**Hand-over after the visit: talking robot head for a teaching start-up**

The customer is a young company that teaches gaze, face tracking and speech to university classes. They need a life-size animatronic robot head: two camera eyes that pan and tilt, two brows and a drop jaw. The first heads must reach users this term, with 20 a year after that.

**What it must do**
- Look 25° to each side and 15° up and down, and sweep either range in a quarter of a second.
- Turn each brow 20° both ways, and open the lips 18 mm.
- Send 640 × 480 pictures from each eye, which is what their tracking software takes. One USB cable with a type B plug goes to the computer.
- Run four hours a day, indoors.

**What it must fit**
- Their carrying case: 200 mm wide, 230 deep, 350 high. Mass under 1.7 kg.
- Their torso plate, with four M6 threads on a 100 mm square. The torso turns the head. Some classes will stand it loose on a desk.
- Their 12 V, 5 A adapter with a 5.5 × 2.5 mm plug. It may draw 42 W at most.

**What it must survive**
- Students poke it: a thumb's push of 50 N, straight back, on an eye, a brow or the chin.
- People pick it up by the top of the head: 60 N, jolt included.

One switch must stop all motion while the cameras and the computer link stay on. The face is to be matt white, with no build lines visible at arm's length. A teacher should be able to open it with one screwdriver.

They can pay about €1,500 a head, so we should build it for €900.

We are a small prototype shop that prints and machines short runs. There is no money for moulds, and one fitter builds each head with hand tools.

The designer's answer:

## What a poke and a lift come to

Six motions are needed: two eye pans, one tilt, two brows and a jaw.

- **Poke on a brow's end**, 23.5 mm from its pivot: 50 × 23.5 = 1.18 N m of tipping.
- **Poke on one eye**, 35.5 mm off centre: this loads whatever carries both eyes.
- **Poke on the chin**, 25 mm below the hinge: 1.25 N m.
- **Lift**: 60 N through the top of the head.
- **Poke while it stands loose**: with tipping edges 65 mm from the axis, holding 50 N at brow height takes 50 × 215 / 65 = 165 N, or 17 kg. The limit is 1.7 kg, so the full poke can only be met bolted or clamped down.
- **Poke while it is clamped to a desk**: the base's rim stands 24 mm out from the neck, so a screw clamp can grip it at the front, at the desk's edge, with its screw under the desk. That is 65 + 68 = 133 mm from the back tipping edge, so the clamp holds 50 × 215 / 133 = 81 N, well within a hand-tight screw. The open chin stays 39 mm above the rim, and no separate desk plate is needed.

The torso turns the head, so the neck is a plain tube, 80 mm tall, that holds the sockets. The case's depth keeps the electronics inside the skull.

## Layouts weighed

| Choice | Taken | Rejected, and why |
|---|---|---|
| Actuators | Hobby servos | Bus servos report load, but six of them strain €900 |
| Eye tilt | One cradle for both eyes | A tilt for each eye costs a seventh servo, and both eyes look at the same height |
| Eye pan | Servos between the eyes, with pushrods | A servo under each ball hangs 47 mm below the tilt axis. At 15° it swings 12 mm forward, where the cheek wall leaves about 12 mm and the case already takes 6 |
| Tilt pivots | Between the eyes | Outside them, 7 mm is left between ball and cheek wall; an arm and an upright need 8.5 |
| Brow | Shaft in a bearing of the forehead | On the servo's own output, the 1.18 N m goes into its small output bearings |
| Skin | Three stacked rings | Front and back halves, parted at the widest line, would divide the eye deck's four screws between two shells |

## Eyes that hide their pivots

Each 40 mm ball is a shell screwed over a carrier ring that holds the camera. A fork enters from behind, and the ring turns on two 2 mm dowels, so the socket shows only the ball and its lens, with 1 mm round the ball.

Horn and pan lever are both 14 mm long, a 1:1 parallelogram. The tilt servo's 14 mm horn pushes a 28 mm lever, about 2:1 at mid range.

The cradle hangs on a 3 mm axle in brass bushes. A poke on one eye puts 50 × 44.9 / 18.7 = 120 N on the nearer bush. That bends the axle to 120 × 2.95 / 2.65 = 134 MPa, against about 240 MPa at yield.

## Brows that spare their servos

A 4 mm stainless shaft runs in a 12 mm long boss of the forehead. The brow's hub bears on the front of the boss and a forked coupler on its back. The servo horn lies between the fork's prongs, so the servo receives torque only.

## A jaw that gives way

The jaw has two arms. One is screwed to a standard servo's metal horn; the other runs on a ball bearing. A 1.25 N m poke beats the servo's 0.85 N m stall, so the jaw is pushed open until the chin rests on the neck, about 3° past its range.

## Torque, axis by axis

Moving masses are estimates. Steady torque is taken as a third of stall.

| Axis | Needs, N m | Has, steady / stall, N m |
|---|---|---|
| Eye pan | under 0.001 (25 g, 60° in 0.25 s) | 0.06 / 0.18 |
| Eye tilt | 0.026 (105 g, at most 25 mm behind the axis) | 0.12 / 0.36 |
| Brow | under 0.001 (3 g, 3 mm off its shaft), plus friction | 0.06 / 0.18 |
| Jaw | 0.018 (30 g at 60 mm) | 0.28 / 0.85 |

## Materials without moulds

| Pieces | Material and process | What that asks of the shape |
|---|---|---|
| Forehead, mid face, lower face, neck, jaw, eyeballs, brows | PA12, sintered | Mostly 2.5 mm walls; the brow and jaw bearing seats are reamed |
| Eye deck, pedestal, cradle, eye carriers, brow brackets, couplers, jaw bracket | ABS, filament-printed | A flat face for the bed; pivots are reamed or drilled |
| Brow shafts, tilt axle | Stainless 303, turned | Plain ground rod with flats or clip grooves |
| Tilt bushes | Brass C360, turned | Cut in one chucking |
| Base | Steel S235, laser-cut, powder coated | Flat, 3 mm |
| Mouth baffle | Black ABS sheet, cut to outline | Flat, 2 mm |
| Controller | FR4, four layers | 72 × 52 mm |

Sintering leaves no filament lines and needs no supports in the sockets, so it pays for the visible pieces. Hidden pieces are filament-printed to hold the cost down.

Bought in: five micro servos and one standard servo, two cameras with M12 lenses, ball links, the jaw bearing, magnets, inserts, sockets, screws and the desk clamp, which isn't in the model yet.

## Two feeds, and leads that move

After a 4 A fuse the 12 V splits. The rocker switch cuts the servo feed; the logic feed stays on. With every servo stalled, the draw is 12 × (3.3 + 0.2) = 42 W. A USB hub on the board lets both cameras and the controller share one cable.

Each camera lead is tied to its eye carrier, so its plug doesn't bend. The next 51 mm swings in a 19 mm window of the cradle. The supply lead runs up outside the neck through two grommets. Seven slots at the back of the skull let heat out without a fan.

## Built and opened from the top

1. Fit the sockets in the neck, then add the lower face and the mid face.
2. Lower the jaw drive through the open top onto its pegs and screw it down.
3. Lower the eye module, slide it forward until its forks stop on two pegs, and tighten it.
4. Fit and plug in the controller, then screw on the base.
5. Build the brows into the forehead, plug them in, close it and drive a screw at each temple.

For service, two temple screws free the forehead. Magnets hold it until it is pulled at a finger recess. Both brow servos share one plug just under the seam.

## Check against the brief

| Target | Verdict |
|---|---|
| First heads this term, 20 a year, no moulds | No moulds: met; the dates and the shop's pace are to be shown on the first heads |
| 200 × 230 × 350 mm | Met: 171 × 203 × 312; the desk clamp lies beside the neck, on the side without the supply lead, where the case leaves 200 / 2 − 56 = 44 mm of width and 96 mm of height between base and cheek |
| Under 1.7 kg | Not shown: the head is estimated at 1.55 kg, of which leads and board parts are 0.04 kg. A clamp of at most 0.14 kg makes it 1.69 kg, with hardly any margin, so both are to be weighed on the first head; if they come over, the 480 g base must be lightened |
| Gaze 25° and 15° | Met: 30° and 17.5° each way |
| Sweep in 0.25 s | To be tested; unloaded, 0.10 s for the full 60° of pan and about 0.12 s for the full 35° of tilt |
| Brows 20°, lips 18 mm | Met: 25°, and 64 × sin 20° = 22 mm |
| 640 × 480 from each eye, one USB cable | Met for picture size and cable; both streams at once through one hub are to be tested |
| Four hours a day | To be tested: the camera leads' flex life, the brushed servos, the dowels' wear in ABS and the skull's heat, 12 × (1.3 + 0.2) = 18 W at rated torque |
| M6 on a 100 mm square | Met: four 6.6 mm holes on that square, with the feet pulled out |
| Stands loose on a desk | Not safe unless clamped: it stands, but a push of about 15.2 × 65 / 215 = 4.6 N on a brow tips it. So each head comes with a light 50 mm screw clamp for the front rim of its base, for desks up to 40 mm thick, and a sheet that tells the teacher to fit it before class, with the screw under the desk and clear of the chin. The clamp adds cost and weight to carry, and the customer is still to be asked whether it suits the classes that want the head loose |
| 50 N poke | Missed when it stands loose, as it tips; to be tested bolted down and clamped to a desk, above all the brow shaft (1,175 / 5.5 = 214 MPa, against about 240 at yield) and a thumb on the lens, which loads the camera; a shaft that bends must be made of stronger steel |
| 60 N lift | To be tested; each temple hole sees 30 / (3 × 2.8) = 3.6 MPa |
| 12 V, 42 W | Not shown: 42 W with all servos stalled leaves no margin on estimated currents. The draw is to be measured, and if it is higher, the servo feed needs a current limit |
| Motion stop | Met as wired: the rocker cuts the only feed of all six servos; cameras and hub are on the other |
| Matt white, no build lines | To be tested: sintered nylon has no filament lines, but the shallow crown may show layer steps |
| Opens with one screwdriver | Met: two screws |
| €900 | Not costed; parts, clamp and the fitter's hours are to be priced before release. Served by hobby servos, the shared tilt and filament-printed inner pieces |

Still open: the jaw servo has no overload clutch, so a poke turns its gears backwards. One on a lens's rim does the same to a pan servo or the tilt servo: 50 × 8.5 = 425 N mm, against 180 and 360 at stall. The servos' makers must say what the gears bear, or the horns need slipping clutches. The eye dowels run in plain ABS, because an eye weighs only about 0.25 N and a centred poke puts just 25 / (2 × 3.5) = 3.6 MPa on each hole.

design.py (build123d, millimetres) builds the pieces and their assembly, and ends with product, the parts list, where each made piece names the folder of its shop programs. Its other words: bodies: what moves as one, the first standing still; joins: how the copies of a body hold; joints: a tree, each at 0 in the pose drawn; flexible: thin and springy; loops: pins that close a linkage; order: each copy with the way it comes from, and how far; show: about six seconds of the product at work; along: threaded on before the wire is fixed; yearly: how many are made in a year; spec: the ratings, loads, sizes and flows of such a product; drives: what moves each axis; harnesses: wires and cables with their ends, holds and runs, cut to length. Part 1 of 3:

FILE: design.py
"""Animatronic expressive head: two camera eyes that pan and tilt, two brows and a drop jaw, on six hobby servos."""

import functools
import math
from types import SimpleNamespace

from build123d import *


# Left and right are the viewer's. The neck's axis is x = y = 0.
WALL = 2.5
PLAY = 0.3  # a side, between printed pieces
UNIT_PLAY = 0.25  # a side, round a bought unit
PEG_PLAY = 0.15  # a side, round the pegs that locate the eye module and the jaw drive
PEG_SLOT = 1  # the second peg of such a pair has this much more room, along the line to the first
LEAD_IN = 0.4
TURNED_BEVEL = 0.3
PRESS = 0.03  # oversize of a pin or bush in its reamed hole; knurls are drawn smooth
RUN = 0.05  # a pin is this much under the reamed hole that it turns in
CLEAR = {2: 2.4, 3: 3.4, 4: 4.5}  # clearance holes, by screw
INSERT_D = {2: 3, 3: 4, 4: 5.6}  # holes of the heat-set inserts, by thread
INSERT_L = {2: 4, 3: 5, 4: 8}
PILOT_D = 1.6  # for tapping screws of 2 and 2.2
TIE_W, TIE_T, TIE_DROP = 5, 6, 4  # waist of a cable tie's post, and how far it lies under the top

# Skull. Rows: height, half width, y of the front, of the widest line and of the back, fullness of the front.
CROWN_Y, CROWN_Z = -32, 312  # the very top
HEAD_ROWS = [
    (62, 19, -86, -74, -55, 3),
    (65, 29, -93, -69, -35, 3),
    (71, 36, -96, -64, -12, 3),
    (86, 46, -98, -57, 28, 2.9),
    (102, 56, -99, -52, 54, 2.7),
    (121, 67, -100, -47, 69, 2.4),
    (140, 76, -100, -45, 79, 2.3),
    (157, 83, -100, -44, 85, 2.2),
    (175, 84.5, -100, -44, 88, 2.2),
    (210, 85.5, -100, -44, 90, 2.3),
    (245, 84, -98, -42, 86, 2.3),
    (266, 80.5, -93, -40, 77, 2.2),
    (279, 75, -88, -38, 66, 2.2),
    *[(CROWN_Z - 19 * f * f, 59.5 * f, CROWN_Y - 46 * f, CROWN_Y - 4 * f, CROWN_Y + 78 * f, 2.2) for f in (1, 0.8, 0.6, 0.4, 0.25, 0.12, 0.05)],  # a parabolic cap
]
BACK_FULLNESS = 2.6  # the back of the skull and its depth
UPPER_SEAM, LOWER_SEAM = 210, 121
SEAM_BEVEL = 0.4
SOCKET_ROWS = [(-87, 50, 35.5, 26), (-89, 47.5, 36.5, 28.5), (-94, 42, 35.5, 31.5), (-102, 37, 33, 34.5)]  # y, centre x, half width, half height
SOCKET_WALL = 2
SOCKET_GAP, SOCKET_BLEND = 1, 2
NOSE_ROWS = [(LOWER_SEAM, 22, 18, 13), (163, 11.5, 10, -0.5)]  # height, width at the face and at the ridge, how far proud
NOSE_ROUND = 2.2
MOUTH_W, MOUTH_Z = 50, 102
UPPER_LIP = [(0, 4, 5.6), (5, 4, 6.5), (10, 3.8, 6.2), (15, 3.3, 5.2), (20, 2.5, 3.8), (26, 0.6, 1.5)]  # x, half depth, half height
LOWER_LIP = [(0, 5.5, 8.5), (5, 5.4, 8.3), (10, 5, 7.6), (15, 4.4, 6.4), (20, 3.3, 4.6), (26, 0.6, 1.5)]
LIP_SUNK = 1  # a lip's centre line lies this far under the skin

# Fixings of the shells
LEDGE_W, LEDGE_T = 14, 3
RIM_T, RIM_H, RIM_PLAY = 2, 7, 0.5  # the lip that locates the forehead
RIM_LEAD, SKIRT_LEAD = (1.2, 3), (0.8, 2)  # width and height of the lead-ins on the lip and in the forehead, too steep to lock
BOSS_D, NECK_BOSS_D = 10, 11.5
SEAM_SCREWS = [(-46, -79), (46, -79), (-42, 42), (42, 42)]
SEAM_HOLE_D = 3.6  # ISO 273 coarse
SEAM_PEGS = [(-61, -35), (61, -35)]
TEMPLE_AT, TEMPLE_LEAN = (79.5, -14, UPPER_SEAM + 8), 5  # an M3 at each side, over the centre of mass, bears the head if it is carried by the forehead
TEMPLE_W, TEMPLE_LUG_T, TEMPLE_LEAD = 12, 8, 1.5  # the mid face's lugs lean inward, so they meet the forehead's pads only as the seam shuts
TEMPLE_SEAT_D, TEMPLE_SEAT_T = 6.5, 2.8  # counterbore, and the nylon under the screw's head
MAGNET_D, MAGNET_H = 6, 3  # four pairs of 8 N draw the seam shut; with the temple screws out, 19 N at the grips opens it
MAGNET_BOSS_D, GLUE_WELL_D, GLUE_WELL_H = 12, 3, 0.5
MAGNETS = [(-78, -40), (78, -40), (-62, 50), (62, 50)]
GRIP, GRIP_DEPTH, GRIP_LEDGE = (28, 14), 6, 11  # two finger recesses at the back, each this far from the upper seam
VENT, VENT_COUNT, VENT_PITCH, VENT_Z = (3, 30), 7, 8, 255  # air comes in under the chin and leaves at the back of the skull

# Neck and base
NECK_D, NECK_TOP = 112, 86  # its lower end
FLANGE_BORE, FLANGE_T, FLANGE_CIRCLE = 68, 4, 80
FOOT_FLANGE_BORE, FOOT_CIRCLE = 94, 98
PEG_D, PEG_H = 4, 2.6
NECK_PEGS = [(-45, 0), (45, 0)]
BASE_PEGS = [(-51, 0), (51, 0)]
FLOOR_T, FLOOR_FRONT = 3, -50
CABLE_HOLE_D, CABLE_HOLE_Y = 30, 19.5
BASE_D, BASE_T = 160, 3
BENCH_PITCH, BENCH_HOLE_D = 100, 6.6  # with the feet pulled out, four M6 clamp the flat underside to a bench, a torso or a 25 mm breadboard grid
BASE_SCREW_L, BASE_HEAD_D, BASE_HEAD_H, BASE_HEAD_SUNK = 10, 7.5, 2.2, 0.2  # DIN 965 M4, countersunk below the underside
BASE_HOLE_D, BASE_SINK_D = 4.8, 4 + 2 * (BASE_HEAD_H + BASE_HEAD_SUNK)
FOOT_D, FOOT_H, FEET_CIRCLE, FEET = 16, 3, 141, 8  # push-in feet for standing free, one on each side of a bench hole
FOOT_STEM_D, FOOT_BARB, FOOT_TIP_H = 6, 0.75, 3
BASE_TOP = FOOT_H + BASE_T
FLOOR_TOP = NECK_TOP + FLOOR_T

# Connector panel, a flat in the back of the neck
PANEL_Y, PANEL_LOW, PANEL_HIGH = 46, 20, 64
PANEL_T = 2  # the switch latches in 0.8 to 2.5
JACK_AT, FUSE_AT, SWITCH_AT, USB_AT = (-20, 51), (0, 51), (20, 51), (0, 30)  # x, z
PANEL_THREAD, PANEL_FLATS = 12, 11  # M12 x 1 necks of the 5.5 x 2.5 barrel socket and the 5 x 20 fuse holder
JACK_DEPTH, FUSE_DEPTH, TAG_L, TAG_PITCH = 14, 28, 4.5, 4
SWITCH_CUT, SWITCH_DEPTH, SWITCH_TAB_L, SWITCH_TAB_PITCH = (19.2, 13), 12.5, 7.5, 7  # cut-out of a 21 x 15 rocker
ROCKER_TILT = 10
USB_MOUTH, USB_EARS, USB_DEPTH = (12.6, 11.6), 29, 24  # USB type B

# The lead that hangs outside; its ends, its two grommets and what it carries
PORT_D, PORT_T, PORT_BORE, PORT_FLANGE_D, PORT_FLANGE_T = 6, 1.5, 4, 9, 1.5
PORT_SEAT_D = PORT_FLANGE_D + 2
NECK_PORT_ANGLE, NECK_PORT_Z = 25, 22
CHEEK_PORT_AT = (55.5, 8, LOWER_SEAM - 5)

# Eyes
EYE_D, EYE_X, EYE_Y, EYE_Z = 40, 35.5, -81, 175
LENS_D, LENS_FRONT, LENS_BACK = 17, -22, -15
GAZE = -19
PAN_RANGE, TILT_RANGE = 30, 17.5  # each way from straight ahead
TILT_STOP = TILT_RANGE + 3
HORN_STOP = 45  # the tilt horn turns 39 to look fully down; its tail then lands on the deck, 25 short of dead centre

# Eye mechanism, counted from the middle of the tilt axis
EYE_BACK = 8  # the ball is open behind this plane
RING_D, RING_FRONT, RING_BACK = 32.6, -4.5, 3
RING_WINDOW = (11, 20.2)  # its sides meet the fork 5 degrees past the range
EYE_SCREW_X, EYE_SCREW_Z = 4.6, 12.8  # above the cradle, where a driver reaches
CAMERA_W, CAMERA_T, CAMERA_HOLES, CAMERA_SOCKET_H = 20, 1.2, 16, 4.2
HOLDER_FRONT, HOLDER_DEPTH, LOCK_RING_T = -12.5, 6, 1.5
STUB_D, STUB_L = 2, 10  # ISO 2338 dowels, pressed flush with the ring; a punch drives them on into the fork's gap to free the eye
STUB_SEAT, STUB_BORE = STUB_D - PRESS, STUB_D + RUN
FORK_W, FORK_T = 6, 4
FORK_TOP = RING_WINDOW[1] / 2 - PLAY
BEAM_Y, BEAM_T, BEAM_ROOT = 21, 5, 20
LEAD_WAY = 19  # width of the beam's window, in which a camera's lead swings as its eye pans
EYE_POST_X, EYE_POST_L = 1.9, 8  # the eye's tie post for that lead passes beside the plug and between the fork's prongs
EYE_RIB_W = TIE_W + EYE_POST_L / 2
CAMERA_POST_L = 33  # the cradle's tie post lies far back, so that the pan bends a long span
BLOCK_HALF, BLOCK_END, BLOCK_FRONT, BLOCK_BACK = 25, 13, 5.2, 42.5
CRANK = 14  # horns and pan levers alike, so each pan drive is a parallelogram
TOE = 22  # pan levers and horns point this far outward of straight back
PAN_SERVO_X, PAN_SERVO_Y = 8.5, 19.5
LEAD_NOTCH, PAN_ENTRY = (12, 2.5), 4.5  # each pan servo enters this far inward of its place, with its lead in the notch between the ear screws
ROD_SPAN = math.hypot(EYE_X - PAN_SERVO_X, PAN_SERVO_Y)  # all three pushrods
ROD_L = 20
LINK_BALL_D, LINK_RISE, LINK_TOP, LINK_L, LINK_THREAD = 4.8, 4, 2, 13, 8
TAIL_T = 4.5
TILT_LEVER, TILT_LEVER_T = 2 * CRANK, 8
TILT_LEVER_X = 55  # it places the tilt servo too, whose case the right pan's horn and rod pass at 1.5 or more
RAMP_X = (TILT_LEVER_X - 4, TILT_LEVER_X + 2)  # the deck's window for the tilt horn's tail
HEEL_X, HEEL_BACK = (-TILT_LEVER_X, TILT_LEVER_T - TILT_LEVER_X), 37  # the cradle's heel meets a pillar of the deck when the eyes look up too far
UPRIGHT_X, UPRIGHT_T, UPRIGHT_FRONT = 7.5, 4.5, -3.6
AXLE_D, AXLE_L = 3, 27.5
CLIP_GROOVE_D, CLIP_D, CLIP_T, CLIP_GROOVE_W = 2.3, 6, 0.6, 0.65  # DIN 6799
CLIP_X = UPRIGHT_X + UPRIGHT_T + PLAY
BUSH_D, BUSH_BORE, BUSH_FLANGE_D, BUSH_FLANGE_T = 4.5 + PRESS, AXLE_D + RUN, 6.5, 0.8
LUG_HALF, LUG_R = UPRIGHT_X - BUSH_FLANGE_T - PLAY, 4.4
PEDESTAL_BACK, PEDESTAL_FOOT, PEDESTAL_SUNK = 12, 8, 1
PEDESTAL_SCREWS = [(-7.5, 4), (7.5, 4)]

# Eye deck and controller
DECK_Z, DECK_T = 128, 6
DECK_TOP = DECK_Z + DECK_T
DECK_OUTLINE = [(18, -88), (60, -72), (60, 1), (43, 1), (43, 30), (32, 43.5)]  # the right half
DECK_SCREWS = [(-55, -66), (55, -66), (-55, -6), (55, -6)]
DECK_WINDOWS = [(0, 10, 48, 36), (-20, -42, 44, 24)]  # x, y, width, depth; the jaw servo's lead rises through the second
DECK_PEGS = [(-32, -78), (32, -78)]  # the deck slides forward until these bottom in its two forks
DECK_HOLE_D = 4  # wide, so that the pegs locate and the screws only clamp
BOARD_SIZE, BOARD_T, BOARD_Y, BOARD_Z = (72, 52), 1.6, 10, 140
BOARD_HOLES = [(-32, -22), (32, -22), (-32, 22), (32, 22)]
BOARD_CORNER = 3
SERVO_SOCKETS = {"jaw": "J1", "tilt": "J2", "left pan": "J3", "right pan": "J4", "brows": "J5"}
CHANNELS = {"jaw": ("SERVO1", "JAW_FEED"), "tilt": ("SERVO2", "EYE_FEED"), "left pan": ("SERVO3", "EYE_FEED"), "right pan": ("SERVO4", "EYE_FEED"),
            "left brow": ("SERVO5", "BROW_FEED"), "right brow": ("SERVO6", "BROW_FEED")}  # nets of the pulse and of the plus
COMB_Y, COMB_T, COMB_HALF, COMB_TOP = 38, 5, 30.5, 176
COMB_TEETH = {"pan": 13, "camera": 25.5}

# The brows' plug parts at a shelf just under the upper seam
DOCK_AT, DOCK_SIZE, DOCK_T = (0, 73, 203), (26, 14), 2
DOCK_WINDOW = (18, 7)  # the six-way JST SM housing latches in it

# Brows
BROW_Z, BROW_INNER, BROW_OUTER = 215, 12, 59
BROW_H, BROW_TIP_H = 8, 3
BROW_T, BROW_GAP = 7.5, 2.2
BROW_POSE = {-1: 0, 1: -8}  # by side
BROW_RANGE = 25

# Brow drives
SHAFT_D, SHAFT_L, SHAFT_FLAT, SHAFT_FLAT_L, SHAFT_TIP_Y = 4, 29, 3, 7, -104.5
BROW_BOSS_D, BROW_SEAT_Y, BROW_BOSS_Y = 9, -95, -83  # a brow's bearing is a boss of the forehead, with a thrust face at each end
BROW_BORE, BROW_HUB_D, BROW_FLOAT = SHAFT_D + 0.1, 6.6, 0.1
BROW_HORN_Y = -71.5
COUPLER_L, COUPLER_W, COUPLER_BORE = 8, 11, 4.1
PRONG_L, PRONG_H, PRONG_PLAY = 6, 6, 0.1  # the horn lies between two prongs, so the servo gets torque and nothing else
COUPLER_LOBE, SET_SCREW_L = 7.5, 6
SHELF_Z, SHELF_H, SHELF_W = 241, 8, 39
BRACKET_T, BRACKET_FLANGE_T = 6, 4.4
BRACKET_SCREW_X, BRACKET_PEG_X, BRACKET_SCREW_Y = 14.5, 7, -78

# Jaw
JAW_Y, JAW_Z = -35, 105  # its hinge
JAW_POSE = 7
JAW_RANGE = 20  # a push turns the servo back, and 3 degrees further the chin rests on the neck
JAW_W, JAW_TOP, JAW_BACK, JAW_CHEEK = 48.8, 101, -76, 3.6

# Jaw drive
ARM_X, ARM_T, HUB_R = 26.5, 6, 12.5
DISC_D, DISC_SCREW_R, DISC_SUNK = 20, 7, 1  # the jaw servo's round horn
BEARING_BORE, BEARING_D, BEARING_W = 5, 10, 4  # MR105
BEARING_SEAT, BEARING_X = BEARING_D - 0.05, ARM_X + 1
SHOULDER_L = 6  # the bearing floats on the shoulder, as the servo locates the jaw sideways; the screw's head keeps it in its seat
POST_X, POST_T, PIVOT_POST_T = 26, 8.5, 9.5
SOLE_HALF = 23
PAD_TOP, SOLE_T, SOLE_FRONT, SOLE_BACK = 91.5, 3, -54, 4
JAW_BRACKET_TOP = 115
JAW_BRACKET_SCREWS = [(-30, -14), (30, -14), (-30, -1), (30, -1)]
JAW_BRACKET_PEGS = [(-10, -40), (17, -10)]
GROMMET_D, GROMMET_LIP = 7, 1
BAFFLE_SIZE, BAFFLE_T, BAFFLE_CORNER = (51, 29), 2, 2

# Hobby servos; z = 0 is the underside of the ears and the output stands on the z axis.
MICRO = SimpleNamespace(length=22.8, width=12.2, ears=32.3, ear_t=2.5, holes=(27.8, 0), hole=2, up=6.8, down=15.9, nose=6.1,
                        collar=11.6, collar_h=4, gear=5.6, spline=4.8, teeth=21, spline_h=3, screw=2, horn_t=1.5, horn_face=15)
STANDARD = SimpleNamespace(length=40.4, width=20, ears=54.5, ear_t=2.5, holes=(49.5, 10), hole=4.4, up=10, down=26.7, nose=10.1,
                           collar=13, collar_h=1.6, gear=10, spline=5.9, teeth=25, spline_h=3.8, screw=3, horn_t=3, horn_face=16.6)
SERVO_LEAD_H = 4  # the lead leaves this far above the case's bottom
HORN_W = 5

SIDES = (-1, 1)
ABOVE, BELOW, FRONT, BEHIND, LEFT, RIGHT = (0, 0, 1), (0, 0, -1), (0, -1, 0), (0, 1, 0), (-1, 0, 0), (1, 0, 0)
UP = (Align.CENTER, Align.CENTER, Align.MIN)
DOWN = (Align.CENTER, Align.CENTER, Align.MAX)


# ---------------------------------------------------------------- shared features

def block(x, y, z, mode=Mode.ADD):
    """A box between two values on each axis."""
    with Locations((sum(x) / 2, sum(y) / 2, sum(z) / 2)):
        Box(abs(x[1] - x[0]), abs(y[1] - y[0]), abs(z[1] - z[0]), mode=mode)


def level(low, high, mode=Mode.INTERSECT):
    block((-150, 150), (-150, 150), (low, high), mode)


def facing(point, normal):
    """A place whose z axis points out of a face."""
    return Plane(origin=point, z_dir=normal).location


def places(points, z, way=1):
    return [facing((x, y, z), (0, 0, way)) for x, y in points]


def corners(circle):
    """Four points on a pitch circle, on the diagonals."""
    reach = circle / 2 * math.sqrt(0.5)
    return [(x * reach, y * reach) for y in SIDES for x in SIDES]


def bores(mouths, d, depth, lead_in=LEAD_IN):
    """Flat-bottomed holes, each with a chamfered mouth."""
    with Locations(*mouths):
        Cylinder(d / 2, depth, align=DOWN, mode=Mode.SUBTRACT)
        if lead_in:
            Cone(d / 2, d / 2 + lead_in, lead_in, align=DOWN, mode=Mode.SUBTRACT)


def insert_holes(mouths, thread):
    bores(mouths, INSERT_D[thread], INSERT_L[thread] + 1.5, 0.3)


def pegs(roots, height=PEG_H):
    with Locations(*roots):
        Cylinder(PEG_D / 2, height - 0.6, align=UP)
        with Locations((0, 0, height)):
            Cone(PEG_D / 2, PEG_D / 2 - 0.6, 0.6, align=DOWN)


def both_halves(right):
    return [*right, *[(-x, y) for x, y in reversed(right)]]


def ear_holes(servo):
    middle, (along, across) = servo.nose - servo.length / 2, servo.holes
    return [(middle + x * along / 2, y) for x in SIDES for y in sorted({-across / 2, across / 2})]


def tie_post(post):
    """A tapered post with a waist for a cable tie, and a head that keeps the tie on."""
    waist, top = TIE_W / 2, post.length
    with BuildPart() as blade:
        with BuildSketch(Plane.XZ):
            Polygon(*both_halves([(waist + top / 4, 0), (waist, top - TIE_DROP - 2), (waist, top - TIE_DROP + 2), (waist + 0.8, top - 1), (waist + 0.8, top)]), align=None)
        extrude(amount=-post.thick)
    return post.root * blade.part


def magnet_pockets(way):
    """A magnet that is pushed home lies flush with the seam; spare glue runs into the well under it."""
    bores(places(MAGNETS, UPPER_SEAM, way), MAGNET_D + PLAY, MAGNET_H, 0.3)
    bores(places(MAGNETS, UPPER_SEAM, way), GLUE_WELL_D, MAGNET_H + GLUE_WELL_H, 0)


# ---------------------------------------------------------------- the skin

def even(rows, count):
    """Rows at even steps along the profile, on curves that never overshoot the given ones."""
    steps = [math.hypot(b[0] - a[0], b[1] - a[1]) for a, b in zip(rows, rows[1:])]
    rates = [[(v - u) / h for u, v in zip(a, b)] for a, b, h in zip(rows, rows[1:], steps)]
    slopes = [rates[0], *([2 * p * q / (p + q) if p * q > 0 else 0 for p, q in zip(a, b)] for a, b in zip(rates, rates[1:])), rates[-1]]
    out = []
    for i in range(count):
        s, k = i * sum(steps) / (count - 1), 0
        while k < len(steps) - 1 and s > steps[k]:
            s, k = s - steps[k], k + 1
        t, h = s / steps[k], steps[k]
        out.append([(1 + 2 * t) * (1 - t) ** 2 * a + t * (1 - t) ** 2 * h * p + t * t * (3 - 2 * t) * b + t * t * (t - 1) * h * q
                    for a, b, p, q in zip(rows[k], rows[k + 1], slopes[k], slopes[k + 1])])
    return out


@functools.cache
def row_at(z):
    return (z, *min(even(HEAD_ROWS, 3000), key=lambda row: abs(row[0] - z))[1:])


def face_y(x, z):
    """Where the front of the skull lies."""
    _, half, front, widest, _, power = row_at(z)
    return widest - (widest - front) * (1 - abs(x / half) ** power) ** (1 / power)


def section(row, inset=0, rise=0):
    """A level outline of the skull: two half superellipses that meet on the widest line."""
    z, half, front, widest, back, fullness = row
    points = []
    for k in range(32):
        across, along = -math.sin(k * math.pi / 16), math.cos(k * math.pi / 16)
        depth, power = (back - widest, BACK_FULLNESS) if along > 0 else (widest - front, fullness)
        reach = (abs(across) ** power + abs(along) ** power) ** (-1 / power)
        points.append(((half - inset) * across * reach, widest + (depth - inset) * along * reach, z + rise))
    return Face(Wire(Edge.make_spline(points, periodic=True, parameters=list(range(33)))))


@functools.cache
def skull(depth=0):
    """The solid head, or what lies deeper than depth under its skin."""
    rows, sections = even(HEAD_ROWS, 34), []
    for k, row in enumerate(rows):
        below, above = rows[max(k - 1, 0)], rows[min(k + 1, len(rows) - 1)]
        lean = math.atan2(above[1] - below[1], above[0] - below[0])
        sections.append(section(row, depth * math.cos(lean), depth * math.sin(lean)))
    with BuildPart() as head:
        loft(sections)
    return head.part


def storey(low, high):
    """The solid head between two heights, bevelled at the seams."""
    with BuildPart() as ring:
        add(skull())
        level(low, high)
        seams = [face for face in ring.faces().filter_by(GeomType.PLANE) if round(face.center().Z) in (LOWER_SEAM, UPPER_SEAM)]
        chamfer([edge for face in seams for edge in face.edges()], SEAM_BEVEL)
    return ring.part


def eye_socket(side, wall=0):
    """A dish whose flat floor runs out through the cheek."""
    with BuildPart() as dish:
        for y, x, half_w, half_h in SOCKET_ROWS:
            with BuildSketch(Plane.XZ.offset(-y - wall)):
                with Locations((side * x, EYE_Z)):
                    Ellipse(half_w + 0.75 * wall, half_h + 0.75 * wall, rotation=90 - 90 * side)
        loft()
    return dish.part


def nose():
    with BuildPart() as wedge:
        for z, root, ridge, proud in NOSE_ROWS:
            y = face_y(0, z)
            with BuildSketch(Plane.XY.offset(z)) as outline:
                Polygon(*both_halves([(ridge / 2, y - proud), (root / 2, y + 3)]), align=None)
                fillet(outline.vertices().group_by(Axis.Y)[0], NOSE_ROUND)
        loft()
    return wedge.part


def lip(rows, z):
    """A spindle that lies along the face; the mouth cuts half of it away."""
    with BuildPart() as spindle:
        for x, half_depth, half_h in [(-x, *rest) for x, *rest in rows[:0:-1]] + rows:
            with BuildSketch(Plane.YZ.offset(x)):
                with Locations((face_y(x, z) + LIP_SUNK, z)):
                    Ellipse(half_h, half_depth, rotation=-90 if z > MOUTH_Z else 90)
        loft()
    return spindle.part


def grip(way, wall=0):
    """A recess for a fingertip, above the upper seam (way 1) or below it: one finger lifts the forehead, the other holds the head down."""
    skin = row_at(UPPER_SEAM + way * (GRIP_LEDGE + GRIP[1]))[4]
    with BuildPart() as recess:
        with BuildSketch(Plane.XZ.offset(GRIP_DEPTH + wall - skin)):
            with Locations((0, UPPER_SEAM + way * (GRIP_LEDGE + GRIP[1] / 2))):
                RectangleRounded(GRIP[0] + 2 * wall, GRIP[1] + 2 * wall, 4 + wall)
        extrude(amount=-20)
    return recess.part


def temple_outline(margin=0):
    """A tab round a temple screw that reaches down past the upper seam."""
    with BuildSketch() as tab:
        with Locations((0, -TEMPLE_W / 2)):
            RectangleRounded(TEMPLE_W + 2 * margin, 2 * (TEMPLE_W + margin), 4 + margin)
    return tab.sketch


def temple_lug():
    with BuildPart() as lug:
        extrude(temple_outline(), -TEMPLE_LUG_T)
        chamfer(lug.faces().sort_by(Axis.Z)[-1].edges(), TEMPLE_LEAD)
    return lug.part


# ---------------------------------------------------------------- shells

def make_forehead():
    seam, (lead_w, lead_h) = row_at(UPPER_SEAM), SKIRT_LEAD
    with BuildPart() as room:
        add(skull(WALL))
        loft([section(seam, WALL - 1.5 * lead_w, -0.5 * lead_h), section(seam, WALL + lead_w, 2 * lead_h)], ruled=True)
        add(grip(1, SOCKET_WALL), mode=Mode.SUBTRACT)
        with Locations(*places(MAGNETS, UPPER_SEAM + MAGNET_H + 2)):
            Cylinder(MAGNET_BOSS_D / 2, 10, align=DOWN, mode=Mode.SUBTRACT)
        with BuildSketch(*[Plane(temple) for temple in TEMPLES]):  # pads that the mid face's lugs lie against
            add(temple_outline(1))
        extrude(amount=TEMPLE_LUG_T, mode=Mode.SUBTRACT)
        for side in SIDES:
            x = side * EYE_X
            with Locations(facing((x, BROW_BOSS_Y, BROW_Z), BEHIND)):  # bearing of the brow shaft, and its web to the shelf
                Cylinder(BROW_BOSS_D / 2, 20, align=DOWN, mode=Mode.SUBTRACT)
            block((x - 3.5, x + 3.5), (-110, BROW_BOSS_Y - 0.5), (BROW_Z, SHELF_Z), Mode.SUBTRACT)
            block((x - SHELF_W / 2, x + SHELF_W / 2), (-110, BRACKET_SCREW_Y + BOSS_D / 2), (SHELF_Z, SHELF_Z + SHELF_H), Mode.SUBTRACT)
    with BuildPart() as forehead:
        add(storey(UPPER_SEAM, 400))
        add(room.part, mode=Mode.SUBTRACT)
        magnet_pockets(-1)
        with Locations(*TEMPLE_SEATS):
            Cylinder(TEMPLE_SEAT_D / 2, 5, align=UP, mode=Mode.SUBTRACT)
        bores(TEMPLE_SEATS, CLEAR[3], TEMPLE_SEAT_T, 0)
        with Locations(*[facing((side * EYE_X, BROW_SEAT_Y, BROW_Z), FRONT) for side in SIDES]):  # seats of the brows' hubs
            Cylinder(BROW_HUB_D / 2 + PLAY, 5, align=UP, mode=Mode.SUBTRACT)
        bores([facing((side * EYE_X, y, BROW_Z), out) for side in SIDES for y, out in ((BROW_SEAT_Y, FRONT), (BROW_BOSS_Y, BEHIND))], BROW_BORE, BROW_BOSS_Y - BROW_SEAT_Y, 0.3)
        add(grip(1), mode=Mode.SUBTRACT)
        insert_holes(places(SHELF_SCREWS, SHELF_Z, -1), 3)
        pegs(places(SHELF_PEGS, SHELF_Z, -1))
        with BuildSketch(Plane.XZ):
            with Locations((0, VENT_Z)), GridLocations(VENT_PITCH, 0, VENT_COUNT, 1):
                SlotOverall(VENT[1], VENT[0], rotation=90)
        extrude(amount=-100, mode=Mode.SUBTRACT)
    return forehead.part


def make_mid_face():
    top, bottom = row_at(UPPER_SEAM), row_at(LOWER_SEAM)
    rim_inside, corbel = WALL + RIM_PLAY + RIM_T, TEMPLE_AT[0] - TEMPLE_LUG_T
    with BuildPart() as room:
        add(skull(WALL))
        level(LOWER_SEAM + LEDGE_T, UPPER_SEAM + 10)
        for side in SIDES:
            add(eye_socket(side, SOCKET_WALL), mode=Mode.SUBTRACT)
        for x, y in MAGNETS:  # bosses that run out into the wall below
            for z, outward in ((UPPER_SEAM + 12, 0), (UPPER_SEAM - MAGNET_H - 2, 0), (UPPER_SEAM - 24, 16)):
                with BuildSketch(Plane.XY.offset(z)):
                    with Locations((x + math.copysign(outward, x), y)):
                        Circle(MAGNET_BOSS_D / 2)
            loft(ruled=True, mode=Mode.SUBTRACT)
        with BuildSketch(Plane.XZ.offset(-TEMPLE_AT[1])):  # corbels under the temple lugs
            Polygon((corbel, UPPER_SEAM + 12), (corbel, UPPER_SEAM - 12), (corbel + 20, UPPER_SEAM - 36), (corbel + 20, UPPER_SEAM + 12), align=None)
            mirror(about=Plane.YZ)
        extrude(amount=TEMPLE_W / 2 + 1, both=True, mode=Mode.SUBTRACT)
        with Locations(*places(DECK_SCREWS, DECK_Z)):
            Cylinder(BOSS_D / 2, DECK_Z - LOWER_SEAM, align=DOWN, mode=Mode.SUBTRACT)
        add(grip(-1, SOCKET_WALL), mode=Mode.SUBTRACT)
        with BuildSketch(Plane(DOCK_AT)):  # shelf for the brows' plug
            with Locations((0, -DOCK_SIZE[1] / 2)):
                RectangleRounded(DOCK_SIZE[0], 2 * DOCK_SIZE[1], 3, align=(Align.CENTER, Align.MIN))
            Rectangle(*DOCK_WINDOW, mode=Mode.SUBTRACT)
        extrude(amount=-DOCK_T, mode=Mode.SUBTRACT)
    with BuildPart() as rim:
        loft([section(top, WALL + RIM_PLAY + inset, rise) for inset, rise in ((0, 0), (0, RIM_H - RIM_LEAD[1]), (RIM_LEAD[0], RIM_H))], ruled=True)
        with Locations(*places(MAGNETS, UPPER_SEAM)):
            Cylinder(MAGNET_BOSS_D / 2 + 2, RIM_H, align=UP, mode=Mode.SUBTRACT)
        with Locations(*[(side * TEMPLE_AT[0], TEMPLE_AT[1], UPPER_SEAM) for side in SIDES]):
            Box(TEMPLE_W, TEMPLE_W + 8, RIM_H, align=UP, mode=Mode.SUBTRACT)
        for side in SIDES:
            block((side * EYE_X - BROW_BOSS_D, side * EYE_X + BROW_BOSS_D), (-110, EYE_Y), (UPPER_SEAM, UPPER_SEAM + RIM_H), Mode.SUBTRACT)
        extrude(section(top, WALL / 2), -6)
        loft([section(top, WALL - 0.7, -6), section(top, rim_inside, -2), section(top, rim_inside, RIM_H)], ruled=True, mode=Mode.SUBTRACT)
        add([eye_socket(side, SOCKET_WALL / 2) for side in SIDES], mode=Mode.SUBTRACT)
    with BuildPart() as face:
        add(storey(LOWER_SEAM, UPPER_SEAM))
        add([eye_socket(side) for side in SIDES], mode=Mode.SUBTRACT)
        fillet([edge for opening in face.faces().sort_by(SortBy.AREA)[-1].inner_wires() for edge in opening.edges()], SOCKET_BLEND)
        add(nose())
        add(room.part, mode=Mode.SUBTRACT)
        add(rim.part)
        add([temple * temple_lug() for temple in TEMPLES])
        insert_holes(TEMPLES, 3)
        extrude(section(bottom, LEDGE_W), LEDGE_T, mode=Mode.SUBTRACT)
        block((-MOUTH_W / 2 - 1, MOUTH_W / 2 + 1), (bottom[2] + LEDGE_W / 2, 0), (LOWER_SEAM, LOWER_SEAM + LEDGE_T), Mode.SUBTRACT)  # way of the jaw
        with Locations((CHEEK_PORT_AT[0] - 11, CHEEK_PORT_AT[1], LOWER_SEAM)):  # room for the supply lead and its tie
            Cylinder(8, LEDGE_T, align=UP, mode=Mode.SUBTRACT)
        for side in SIDES:
            with Locations((side * EYE_X, EYE_Y, EYE_Z)):
                Sphere(EYE_D / 2 + SOCKET_GAP, rotation=(0, 0, 90), mode=Mode.SUBTRACT)
        add(grip(-1), mode=Mode.SUBTRACT)
        with BuildSketch(Plane.XY.offset(LOWER_SEAM)):  # lugs of the ledge, under the deck's pegs
            with Locations(*[(x, y - 3) for x, y in DECK_PEGS]):
                SlotCenterToCenter(6, 2 * PEG_D, rotation=90)
        extrude(amount=DECK_Z - LOWER_SEAM - 0.5)
        pegs(places(DECK_PEGS, DECK_Z - 0.5), DECK_T)
        magnet_pockets(1)
        bores(places(SEAM_SCREWS, LOWER_SEAM, -1), SEAM_HOLE_D, LEDGE_T)
        bores(places(SEAM_PEGS, LOWER_SEAM, -1), PEG_D + 2 * PLAY, LEDGE_T)
        bores(places(DECK_SCREWS, DECK_Z), INSERT_D[3], DECK_Z - LOWER_SEAM, 0.3)
    return face.part


def bracket_sole():
    """Footprint of the jaw bracket, and of its pad on the floor."""
    x, y = JAW_BRACKET_SCREWS[1]
    with BuildSketch() as sole:
        Polygon(*both_halves([(SOLE_HALF, SOLE_FRONT), (SOLE_HALF, y - 5), (x + 5, y - 5), (x + 5, SOLE_BACK)]), align=None)
        fillet(sole.vertices().filter_by(lambda corner: corner.Y > SOLE_FRONT + 1), 3)
    return sole.sketch


def make_lower_face():
    notch, seat = (-MOUTH_W / 2, MOUTH_W / 2), PORT_SEAT_D / 2
    x, y, z = CHEEK_PORT_AT
    with BuildPart() as room:
        add(skull(WALL))
        with Locations((0, 0, FLOOR_TOP - 1)):
            Cylinder(NECK_D / 2 - WALL, LOWER_SEAM - NECK_TOP, rotation=(0, 0, -90), align=UP)
        block((-100, 100), (FLOOR_FRONT, 100), (NECK_TOP, FLOOR_TOP), Mode.SUBTRACT)
        with Locations(*places(SEAM_SCREWS + SEAM_PEGS, LOWER_SEAM + 1)):
            Cylinder(BOSS_D / 2, 30, align=DOWN, mode=Mode.SUBTRACT)
        block((x - PORT_T, 80), (y - seat - 2, y + seat + 2), (z - seat - TIE_T, LOWER_SEAM + 1), Mode.SUBTRACT)  # boss of the grommet
    with BuildPart() as face:
        add(storey(0, LOWER_SEAM))
        with Locations((0, 0, NECK_TOP)):
            Cylinder(NECK_D / 2, LOWER_SEAM - NECK_TOP - 1, rotation=(0, 0, -90), align=UP)
        add(lip(UPPER_LIP, MOUTH_Z + 0.3))
        add(room.part, mode=Mode.SUBTRACT)
        with Locations((0, 0, NECK_TOP)):
            Cylinder(NECK_D / 2 + 0.3, 40, rotation=(0, 0, 90), align=DOWN, mode=Mode.SUBTRACT)
        block(notch, (-120, JAW_BACK), (0, MOUTH_Z), Mode.SUBTRACT)
        block(notch, (-120, 0), (0, NECK_TOP - 1), Mode.SUBTRACT)
        with BuildSketch(Plane.XY.offset(NECK_TOP)):
            add(bracket_sole())
        extrude(amount=PAD_TOP - NECK_TOP)
        pegs(places(NECK_PEGS, NECK_TOP, -1) + places(JAW_BRACKET_PEGS, PAD_TOP) + places(SEAM_PEGS, LOWER_SEAM))
        bores(places([(0, CABLE_HOLE_Y)], NECK_TOP, -1), CABLE_HOLE_D, FLOOR_T, 1)
        bores(places(corners(FLANGE_CIRCLE), NECK_TOP, -1), CLEAR[4], FLOOR_T)
        insert_holes(places(SEAM_SCREWS, LOWER_SEAM) + places(JAW_BRACKET_SCREWS, PAD_TOP), 3)
        add(tie_post(PORT_POSTS["cheek"]))
        with Locations(CHEEK_PORT):
            Cylinder(seat, 20, align=UP, mode=Mode.SUBTRACT)
        bores([CHEEK_PORT], PORT_D, PORT_T, 0)
        block((x - PORT_T, x), (y - PORT_BORE / 2, y + PORT_BORE / 2), (z, LOWER_SEAM), Mode.SUBTRACT)  # lead and grommet lift out through this slot
    return face.part


def panel_recess(wall=0):
    y, ramp, grow = PANEL_Y - wall, 20, 0.4 * wall
    with BuildPart() as recess:
        with BuildSketch(Plane.YZ):
            Polygon((y, PANEL_HIGH + grow), (y, PANEL_LOW - grow), (y + ramp, PANEL_LOW - grow - ramp), (y + ramp, PANEL_HIGH + grow + ramp), align=None)
        extrude(amount=NECK_D / 2, both=True)
    return recess.part


def make_neck():
    inside, foot, top = NECK_D / 2 - WALL, FOOT_FLANGE_BORE / 2, FLANGE_BORE / 2
    with BuildPart() as room:
        with BuildSketch(Plane.XZ):
            Polygon((0, BASE_TOP), (foot, BASE_TOP), (foot, BASE_TOP + WALL), (inside, BASE_TOP + WALL + inside - foot), (inside, NECK_TOP - FLANGE_T),
                    (top, NECK_TOP - FLANGE_T), (top, NECK_TOP), (0, NECK_TOP), align=None)
        revolve()
        add(panel_recess(PANEL_T), mode=Mode.SUBTRACT)
        with Locations(*places(corners(FLANGE_CIRCLE), NECK_TOP)):
            Cylinder(NECK_BOSS_D / 2, INSERT_L[4] + 3, align=DOWN, mode=Mode.SUBTRACT)
        for x, y in corners(FOOT_CIRCLE):  # bosses that run out into the wall above
            for rise, spread in ((0, 1), (INSERT_L[4] + 3, 1), (INSERT_L[4] + 18, 1.25)):
                with BuildSketch(Plane.XY.offset(BASE_TOP + rise)):
                    with Locations((x * spread, y * spread)):
                        Circle(NECK_BOSS_D / 2)
            loft(ruled=True, mode=Mode.SUBTRACT)
    with BuildPart() as neck:
        with Locations((0, 0, BASE_TOP)):
            Cylinder(NECK_D / 2, NECK_TOP - BASE_TOP, rotation=(0, 0, 90), align=UP)
        chamfer(neck.edges().sort_by(Axis.Z)[0], SEAM_BEVEL)
        add(panel_recess(), mode=Mode.SUBTRACT)
        add(room.part, mode=Mode.SUBTRACT)
        insert_holes(places(corners(FLANGE_CIRCLE), NECK_TOP) + places(corners(FOOT_CIRCLE), BASE_TOP, -1), 4)
        bores(places(NECK_PEGS, NECK_TOP), PEG_D + 2 * PLAY, FLANGE_T)
        pegs(places(BASE_PEGS, BASE_TOP, -1))
        with BuildSketch(Plane(JACK), Plane(FUSE)):
            Circle(PANEL_THREAD / 2 + UNIT_PLAY)
            Rectangle(2 * PANEL_THREAD, PANEL_FLATS + 2 * UNIT_PLAY, mode=Mode.INTERSECT)
        with BuildSketch(Plane(SWITCH)):
            Rectangle(*[side + UNIT_PLAY for side in SWITCH_CUT])
        with BuildSketch(Plane(USB)):
            RectangleRounded(*[side + 2 * PLAY for side in USB_MOUTH], 0.5)
            with GridLocations(USB_EARS, 0, 2, 1):
                Circle(CLEAR[3] / 2)
        extrude(amount=-PANEL_T, mode=Mode.SUBTRACT)
        add(tie_post(PORT_POSTS["neck"]))
        bores(lifted([NECK_PORT], WALL) + lifted([NECK_PORT], -PORT_T), PORT_SEAT_D, WALL, 0)  # a flat for each flange of the grommet
        bores([NECK_PORT], PORT_D, PORT_T, 0)
    return neck.part


def make_base():
    with BuildPart() as base:
        Cylinder(BASE_D / 2, BASE_T, align=UP)
        with Locations(*places(corners(FOOT_CIRCLE), 0, -1)):
            CounterSinkHole(BASE_HOLE_D / 2, BASE_SINK_D / 2, counter_sink_angle=90)
        with Locations(*places(BASE_PEGS, BASE_T)):
            Hole(CLEAR[4] / 2)
        with Locations(*places(FOOT_HOLES, BASE_T)):
            Hole(FOOT_STEM_D / 2)
        with Locations(*places(BENCH_HOLES, BASE_T)):
            Hole(BENCH_HOLE_D / 2)
    return base.part


# ---------------------------------------------------------------- jaw

def make_jaw():
    """Drawn shut."""
    half, inner, outer = JAW_W / 2, JAW_W / 2 - JAW_CHEEK, ARM_X + ARM_T
    root, knee = JAW_BACK - 8, JAW_Y - 23
    with BuildPart() as hollow:
        add(skull(WALL))
        block((-inner, inner), (-120, 0), (0, LOWER_SEAM), Mode.INTERSECT)
    with BuildPart() as arms:
        with BuildSketch(Plane.YZ):
            Polygon((root, JAW_TOP), (root, JAW_TOP - 14), (JAW_BACK, JAW_TOP - 14), (knee, JAW_Z - 7), (JAW_Y, JAW_Z - 7), (JAW_Y, JAW_Z + 10),
                    (knee, JAW_Z + 4), (JAW_BACK + 4, JAW_TOP), align=None)
            with Locations((JAW_Y, JAW_Z)):
                Circle(HUB_R)
        extrude(amount=outer + 1)
        with BuildSketch():  # each arm cranks outward behind the mouth
            Polygon((inner, root), (half, root), (outer, root + 10), (outer, 0), (ARM_X, 0), (ARM_X, JAW_BACK + 6), (inner, JAW_BACK), align=None)
        extrude(amount=LOWER_SEAM, mode=Mode.INTERSECT)
        mirror(about=Plane.YZ)
    with BuildPart() as jaw:
        add(skull())
        add(lip(LOWER_LIP, JAW_TOP - 0.5))
        block((-half, half), (-120, JAW_BACK), (0, JAW_TOP), Mode.INTERSECT)
        add(hollow.part, mode=Mode.SUBTRACT)
        add(arms.part)
        left, right = facing((-outer, JAW_Y, JAW_Z), (-1, 0, 0)), facing((outer, JAW_Y, JAW_Z), (1, 0, 0))
        bores([left], BEARING_SEAT, outer - BEARING_X)  # seat of the MR105 bearing
        bores([left], BEARING_D - 1.5, ARM_T, 0)
        bores([right], 6.5, ARM_T, 0)  # way of the horn's screw
        with BuildSketch(Plane.YZ.offset(ARM_X)):  # the round horn slides into this pocket from behind
            with Locations((JAW_Y + HUB_R, JAW_Z)):
                SlotCenterToCenter(2 * HUB_R, DISC_D + 2 * UNIT_PLAY)
        extrude(amount=DISC_SUNK, mode=Mode.SUBTRACT)
        with BuildSketch(Plane.YZ.offset(ARM_X)):
            with Locations((JAW_Y, JAW_Z)), PolarLocations(DISC_SCREW_R, 4):
                Circle(CLEAR[3] / 2)
        extrude(amount=ARM_T, mode=Mode.SUBTRACT)
    return jaw.part


def make_jaw_bracket():
    seat, sole_top = JAW_SERVO.position.X - GROMMET_LIP, PAD_TOP + SOLE_T
    near, far = JAW_Y - STANDARD.nose - UNIT_PLAY, JAW_Y - STANDARD.nose + STANDARD.length + UNIT_PLAY
    (first, second), peg_hole = JAW_BRACKET_PEGS, PEG_D + 2 * PEG_PLAY
    slant = math.degrees(math.atan2(second[1] - first[1], second[0] - first[0]))
    with BuildPart() as bracket:
        with BuildSketch(Plane.XY.offset(PAD_TOP)):
            add(bracket_sole())
        extrude(amount=SOLE_T)
        bores(places(JAW_BRACKET_SCREWS, PAD_TOP, -1), CLEAR[3] + 2 * PEG_PLAY, SOLE_T, 0)
        bores(places([first], PAD_TOP, -1), peg_hole, SOLE_T)
        with BuildSketch(Plane.XY.offset(PAD_TOP)):  # the first peg locates the bracket, and the second only keeps it from turning
            with Locations(second):
                SlotCenterToCenter(PEG_SLOT, peg_hole, rotation=slant)
        extrude(amount=SOLE_T, mode=Mode.SUBTRACT)
        chamfer(bracket.edges(Select.LAST).group_by(Axis.Z)[0], LEAD_IN)
        for span in ((SOLE_FRONT, near), (far, SOLE_BACK)):  # posts for the servo's ears
            block((seat - POST_T, seat), span, (sole_top, JAW_BRACKET_TOP))
        block((-SOLE_HALF, seat), (SOLE_FRONT, SOLE_FRONT + 1.6), (sole_top, sole_top + 6))  # backing of the baffle
        with BuildSketch(Plane.XZ.offset(-JAW_Y)):  # post for the shoulder screw
            Polygon((-SOLE_HALF, sole_top), (PIVOT_POST_T - POST_X, sole_top), (PIVOT_POST_T - POST_X, JAW_Z + 6), (-POST_X, JAW_Z + 6), (-POST_X, sole_top + 4), align=None)
        extrude(amount=7, both=True)
        block((-SOLE_HALF, PIVOT_POST_T - POST_X), (SOLE_FRONT, JAW_Y), (sole_top, JAW_Z + 6))
        add(tie_post(JAW_POST))
        insert_holes(JAW_EARS, 3)
        insert_holes([JAW_PIVOT], 4)
    return bracket.part


def make_mouth_baffle():
    with BuildPart() as baffle:
        with BuildSketch():
            RectangleRounded(*BAFFLE_SIZE, BAFFLE_CORNER)
        extrude(amount=BAFFLE_T)
    return baffle.part


# ---------------------------------------------------------------- eyes

def make_eyeball():
    bore, cavity, pupil = RING_D / 2 + PLAY, 15, LENS_D / 2 + PLAY
    with BuildPart() as camera_room:
        with BuildSketch():
            Polygon((0, 0), (0, -EYE_D), (pupil, -EYE_D), (pupil, LENS_BACK - 0.5), (cavity, -9), (cavity, 0), align=None)
        revolve(axis=Axis.Y)
        block((-EYE_D, EYE_D), (-EYE_D, 0), (CAMERA_W / 2 + 0.5, EYE_D), Mode.SUBTRACT)  # boss for the two screws
    with BuildPart() as ball:
        Sphere(EYE_D / 2, rotation=(90, 0, -90))
        block((-EYE_D, EYE_D), (EYE_BACK, EYE_D), (-EYE_D, EYE_D), Mode.SUBTRACT)
        bores([facing((0, EYE_BACK, 0), (0, 1, 0))], 2 * bore, EYE_BACK - RING_FRONT)
        add(camera_room.part, mode=Mode.SUBTRACT)
        bores([facing((side * EYE_SCREW_X, RING_FRONT, EYE_SCREW_Z), (0, 1, 0)) for side in SIDES], PILOT_D, 7, 0.3)
    return ball.part


def make_eye_carrier():
    """The tail has a hole for either eye's pushrod. The camera's lead is tied to the post, so that plug and crimps don't feel the pan."""
    under, reach, spread = -MICRO.horn_face, CRANK * math.cos(math.radians(TOE)), CRANK * math.sin(math.radians(TOE))
    with BuildPart() as carrier:
        with BuildSketch(Plane.XZ.offset(-RING_BACK)):
            Circle(RING_D / 2)
            Rectangle(*RING_WINDOW, mode=Mode.SUBTRACT)
        extrude(amount=RING_BACK - RING_FRONT)
        chamfer(carrier.edges().filter_by(GeomType.CIRCLE).sort_by(Axis.Y)[0], LEAD_IN)
        chamfer(carrier.edges().filter_by(GeomType.LINE).group_by(Axis.Y)[-1], LEAD_IN)
        with BuildSketch(Plane.XY.offset(under)):
            Polygon(*both_halves([(5.5, 0), (5.5, EYE_BACK), (spread + 2.6, reach - 2)]), align=None)
            with Locations((0, reach)):
                SlotCenterToCenter(2 * spread, 6.8)
        extrude(amount=TAIL_T)
        block((EYE_POST_X, RING_WINDOW[0] / 2), (RING_FRONT, RING_BACK), (-EYE_RIB_W / 2, EYE_RIB_W / 2))
        add(tie_post(EYE_POST))
        tip = carrier.edges().filter_by(Axis.Z).sort_by_distance(point(EYE_POST.root, z=EYE_POST_L))[0]
        fillet(tip, 0.9)  # the lead bends round this edge
        insert_holes(places([(side * spread, reach) for side in SIDES], under, -1), 2)
        poles = [facing((0, 0, side * RING_D / 2), (0, 0, side)) for side in SIDES]
        bores(poles, STUB_SEAT, RING_D / 2, 0.3)
        bores([facing((side * EYE_SCREW_X, RING_FRONT, EYE_SCREW_Z), (0, -1, 0)) for side in SIDES], CLEAR[2], RING_BACK - RING_FRONT, 0)
        bores([facing((side * CAMERA_HOLES / 2, RING_FRONT, side * CAMERA_HOLES / 2), (0, -1, 0)) for side in SIDES], PILOT_D, RING_BACK - RING_FRONT, 0.3)
    return carrier.part


def make_tilt_cradle():
    beam = (BEAM_Y, BEAM_Y + BEAM_T)
    near = PAN_SERVO_Y - MICRO.nose - UNIT_PLAY
    with BuildPart() as cradle:
        with BuildSketch():  # the frame that both pan servos hang in
            Polygon(*both_halves([(BLOCK_END, BLOCK_FRONT), (BLOCK_HALF, beam[0]), (BLOCK_HALF, beam[1]), (BLOCK_END + 2, BLOCK_BACK)]), align=None)
            with Locations((0, near)):
                Rectangle(2 * PAN_SERVO_X + MICRO.width + 2 * UNIT_PLAY, MICRO.length + 2 * UNIT_PLAY, align=(Align.CENTER, Align.MIN), mode=Mode.SUBTRACT)
                RectangleRounded(LEAD_NOTCH[0], 2 * LEAD_NOTCH[1], 0.8, mode=Mode.SUBTRACT)
        extrude(amount=FORK_TOP)
        bores(places([(side * PAN_SERVO_X, PAN_SERVO_Y - along) for side in SIDES for along, _ in ear_holes(MICRO)], 0, -1), PILOT_D, 7, 0.3)
        with BuildSketch(Plane.YZ):  # lug on the tilt axis
            Circle(LUG_R)
            Polygon((0, 0), (BLOCK_FRONT, 0), (BLOCK_FRONT, FORK_TOP), (0, FORK_TOP), (-LUG_R + 0.6, 2), align=None)
        extrude(amount=LUG_HALF, both=True)
        for side in SIDES:
            x = side * EYE_X
            block((side * BEAM_ROOT, side * TILT_LEVER_X), beam, (-FORK_TOP, FORK_TOP))
            with BuildSketch():
                with Locations((x, 0)):
                    Circle(FORK_W / 2)
                    Polygon(*both_halves([(FORK_W / 2, 0), (FORK_W / 2, BEAM_Y - 8), (FORK_W, BEAM_Y)]), align=None)
            extrude(amount=FORK_TOP, both=True)
            block((x - LEAD_WAY / 2, x + LEAD_WAY / 2), (-FORK_W, beam[1]), (FORK_T - FORK_TOP, FORK_TOP - FORK_T), Mode.SUBTRACT)  # way of the camera's wires
            bores([facing((x, 0, way * FORK_TOP), (0, 0, way)) for way in SIDES], STUB_BORE, FORK_T, 0.3)
        add([tie_post(post) for post in CRADLE_POSTS.values()])
        block(HEEL_X, (BEAM_Y, HEEL_BACK), (-FORK_TOP, FORK_TOP))
        with BuildSketch(Plane.YZ.offset(TILT_LEVER_X)):  # tilt lever
            Polygon((BEAM_Y, -FORK_TOP), (beam[1], -FORK_TOP), (TILT_LEVER + 4, -2), (TILT_LEVER + 4, FORK_TOP), (BEAM_Y, FORK_TOP), align=None)
        extrude(amount=-TILT_LEVER_T)
        insert_holes([facing((TILT_LEVER_X, TILT_LEVER, 0), (1, 0, 0))], 2)
        bores([facing((side * LUG_HALF, 0, 0), (side, 0, 0)) for side in SIDES], AXLE_D - PRESS, LUG_HALF, 0.3)
    return cradle.part

def make_eye_pedestal():
    half, sole = UPRIGHT_X + UPRIGHT_T, DECK_TOP - PEDESTAL_SUNK - EYE_Z
    lean = math.radians(TILT_STOP)
    stop = [(y, (BLOCK_FRONT - y * math.cos(lean)) / math.sin(lean)) for y in (2, 1.5)]  # the cradle meets this face if the eyes are forced down past the horn's stop
    with BuildPart() as pedestal:
        with BuildSketch(Plane.YZ) as side_view:
            Polygon((UPRIGHT_FRONT, sole), (PEDESTAL_BACK, sole), (PEDESTAL_BACK, sole + PEDESTAL_FOOT), (LUG_R, sole + 2 * PEDESTAL_FOOT),
                    (LUG_R, 1), *stop, (-1.5, stop[1][1]), (UPRIGHT_FRONT, 6), align=None)
            chamfer(side_view.vertices().group_by(Axis.Y)[0], LEAD_IN)
        extrude(amount=half, both=True)
        with BuildSketch(Plane.XZ):  # the gap between the two uprights
            with Locations((0, -LUG_R - 0.9)):
                RectangleRounded(2 * UPRIGHT_X, 24, 2, align=(Align.CENTER, Align.MIN))
        extrude(amount=PEDESTAL_BACK, both=True, mode=Mode.SUBTRACT)
        bores([facing((side * UPRIGHT_X, 0, 0), (-side, 0, 0)) for side in SIDES], BUSH_D - PRESS, UPRIGHT_T, 0.3)
        insert_holes(places(PEDESTAL_SCREWS, sole, -1), 3)
    return pedestal.part


def make_tilt_axle():
    groove = make_ring(CLIP_GROOVE_D, CLIP_D, CLIP_GROOVE_W)
    with BuildPart() as axle:
        Cylinder(AXLE_D / 2, AXLE_L)
        chamfer(axle.edges().filter_by(GeomType.CIRCLE), TURNED_BEVEL)
        with Locations(*[facing((0, 0, side * CLIP_X), (0, 0, side)) for side in SIDES]):
            add(groove, mode=Mode.SUBTRACT)
    return axle.part


def make_tilt_bush():
    """Its seat is knurled."""
    with BuildPart() as bush:
        Cylinder(BUSH_D / 2, UPRIGHT_T, align=UP)
        chamfer(bush.edges().group_by(Axis.Z)[-1], TURNED_BEVEL)
        Cylinder(BUSH_FLANGE_D / 2, BUSH_FLANGE_T, align=DOWN)
        Hole(BUSH_BORE / 2)
    return bush.part


def make_eye_deck():
    seat, axis_y, axis_z = TILT_SERVO.position
    back, front = axis_y + MICRO.nose + UNIT_PLAY, axis_y + MICRO.nose - MICRO.length - UNIT_PLAY
    pocket, fork = UPRIGHT_X + UPRIGHT_T + PLAY, PEG_D / 2 + PEG_PLAY
    near, far = (point(CRADLE * Rot(-TILT_STOP, 0, 0), 0, y, -FORK_TOP) for y in (HEEL_BACK - 6, HEEL_BACK + 4))
    root, tip = (point(TILT_SERVO * Rot(0, 0, -HORN_STOP), reach, -HORN_W / 2) for reach in (0, CRANK + 0.5))
    with BuildPart() as deck:
        with BuildSketch(Plane.XY.offset(DECK_Z)) as plate:
            Polygon(*both_halves(DECK_OUTLINE), align=None)
            with Locations((TILT_LEVER_X + 8, axis_y - 10)):  # the tilt horn dips into this notch
                Rectangle(28, 20, mode=Mode.SUBTRACT)
            fillet(plate.vertices(), 3)
            for x, y, width, depth in DECK_WINDOWS:
                with Locations((x, y)):
                    RectangleRounded(width, depth, 6, mode=Mode.SUBTRACT)
            with Locations(*DECK_SCREWS):
                Circle(DECK_HOLE_D / 2, mode=Mode.SUBTRACT)
            for peg, half in zip(DECK_PEGS, (fork, fork + PEG_SLOT / 2)):  # the left fork alone locates the deck sideways
                with Locations(peg):  # forks with flared mouths; their ends stop the eyes in the middle of their sockets
                    Polygon(*both_halves([(half, PEG_D / 2), (half, -1), (half + 3, -10)]), align=None, mode=Mode.SUBTRACT)
        extrude(amount=DECK_T)
        with BuildSketch(Plane.YZ.offset(RAMP_X[0])):  # window with the ramp that the tilt horn's tail lands on
            Polygon((root.Y, root.Z), (tip.Y, tip.Z), (tip.Y, DECK_Z), (tip.Y + 9, DECK_Z), (tip.Y + 9, root.Z), align=None)
        extrude(amount=RAMP_X[1] - RAMP_X[0], mode=Mode.SUBTRACT)
        block((-pocket, pocket), (EYE_Y + UPRIGHT_FRONT - PLAY, EYE_Y + PEDESTAL_BACK + PLAY), (DECK_TOP - PEDESTAL_SUNK, DECK_TOP), Mode.SUBTRACT)
        bores(places(PEDESTAL_FEET, DECK_Z, -1), CLEAR[3], DECK_T, 0)
        for span in ((front - 6, front), (back, back + 6)):  # posts for the tilt servo's ears
            block((seat - BRACKET_T, seat), span, (DECK_TOP, axis_z + 4))
        bores([TILT_SERVO * Pos(x, y) for x, y in ear_holes(MICRO)], PILOT_D, BRACKET_T, 0.3)
        with Locations(*places(BOARD_POSTS, BOARD_Z)):
            Cylinder(4, BOARD_Z - DECK_TOP, align=DOWN)
        insert_holes(places(BOARD_POSTS, BOARD_Z), 3)
        with BuildSketch(Plane.YZ.offset(HEEL_X[0])):  # pillar under the cradle's heel
            Polygon((near.Y, DECK_TOP), (far.Y, DECK_TOP), (far.Y, far.Z), (near.Y, near.Z), align=None)
        extrude(amount=HEEL_X[1] - HEEL_X[0])
        block((-COMB_HALF, COMB_HALF), (COMB_Y, COMB_Y + COMB_T), (DECK_TOP, COMB_TOP))  # comb that the moving leads are tied to
        add([tie_post(post) for post in DECK_POSTS.values()])
    return deck.part


# ---------------------------------------------------------------- brows

def make_right_brow():
    """The origin is the tip of its shaft."""
    inner, outer, low = BROW_INNER - EYE_X, BROW_OUTER - EYE_X, -BROW_H / 2
    back = [(x, face_y(x + EYE_X, BROW_Z) - BROW_GAP - SHAFT_TIP_Y) for x in (inner - 0.2, 0, outer + 0.2)]
    front = [(x, y - BROW_T) for x, y in back]
    thrust_face = facing((0, BROW_SEAT_Y - BROW_FLOAT - SHAFT_TIP_Y, 0), BEHIND)
    with BuildPart() as brow:
        with BuildSketch(Plane.XZ) as outline:
            with BuildLine():
                Polyline((inner, -low), (inner, low), (outer, low), (outer, low + BROW_TIP_H))
                ThreePointArc((outer, low + BROW_TIP_H), (0, -low - 0.6), (inner, -low))
            make_face()
            fillet(outline.vertices().sort_by(Axis.Y)[2:], 1.2)
        extrude(amount=20, both=True)
        with BuildSketch() as plan:  # it follows the forehead
            with BuildLine():
                ThreePointArc(*front)
                Line(front[-1], back[-1])
                ThreePointArc(*back[::-1])
                Line(back[0], front[0])
            make_face()
            fillet(plan.vertices().sort_by(Axis.Y)[-1], 1.5)
        extrude(amount=BROW_H, both=True, mode=Mode.INTERSECT)
        chamfer(min(brow.faces(), key=lambda face: face.normal_at().Y).edges(), 0.6)
        with Locations(thrust_face):  # the hub bears on the forehead when the brow is pushed
            Cylinder(BROW_HUB_D / 2, 5, align=DOWN)
        bores([thrust_face], SHAFT_D + PLAY, thrust_face.position.Y - SHAFT_FLAT_L + PLAY, 0.3)
        with BuildSketch(Plane.XZ):  # a D for the shaft, flat down, with room for epoxy
            Circle((SHAFT_D + PLAY) / 2)
            with Locations((0, (SHAFT_D - PLAY) / 2 - SHAFT_FLAT)):
                Rectangle(2 * SHAFT_D, SHAFT_D, align=(Align.CENTER, Align.MAX), mode=Mode.SUBTRACT)
        extrude(amount=-SHAFT_FLAT_L, mode=Mode.SUBTRACT)
    return brow.part


def make_left_brow():
    with BuildPart() as brow:
        add(make_right_brow())
        mirror(about=Plane.YZ, mode=Mode.REPLACE)
    return brow.part


def make_brow_shaft():
    with BuildPart() as shaft:
        Cylinder(SHAFT_D / 2, SHAFT_L, align=UP)
        chamfer(shaft.edges().filter_by(GeomType.CIRCLE), TURNED_BEVEL)
        for span in ((0, SHAFT_FLAT_L), (SHAFT_L - SHAFT_FLAT_L, SHAFT_L)):
            block((-SHAFT_D, SHAFT_D), (SHAFT_FLAT - SHAFT_D / 2, SHAFT_D), span, Mode.SUBTRACT)
    return shaft.part
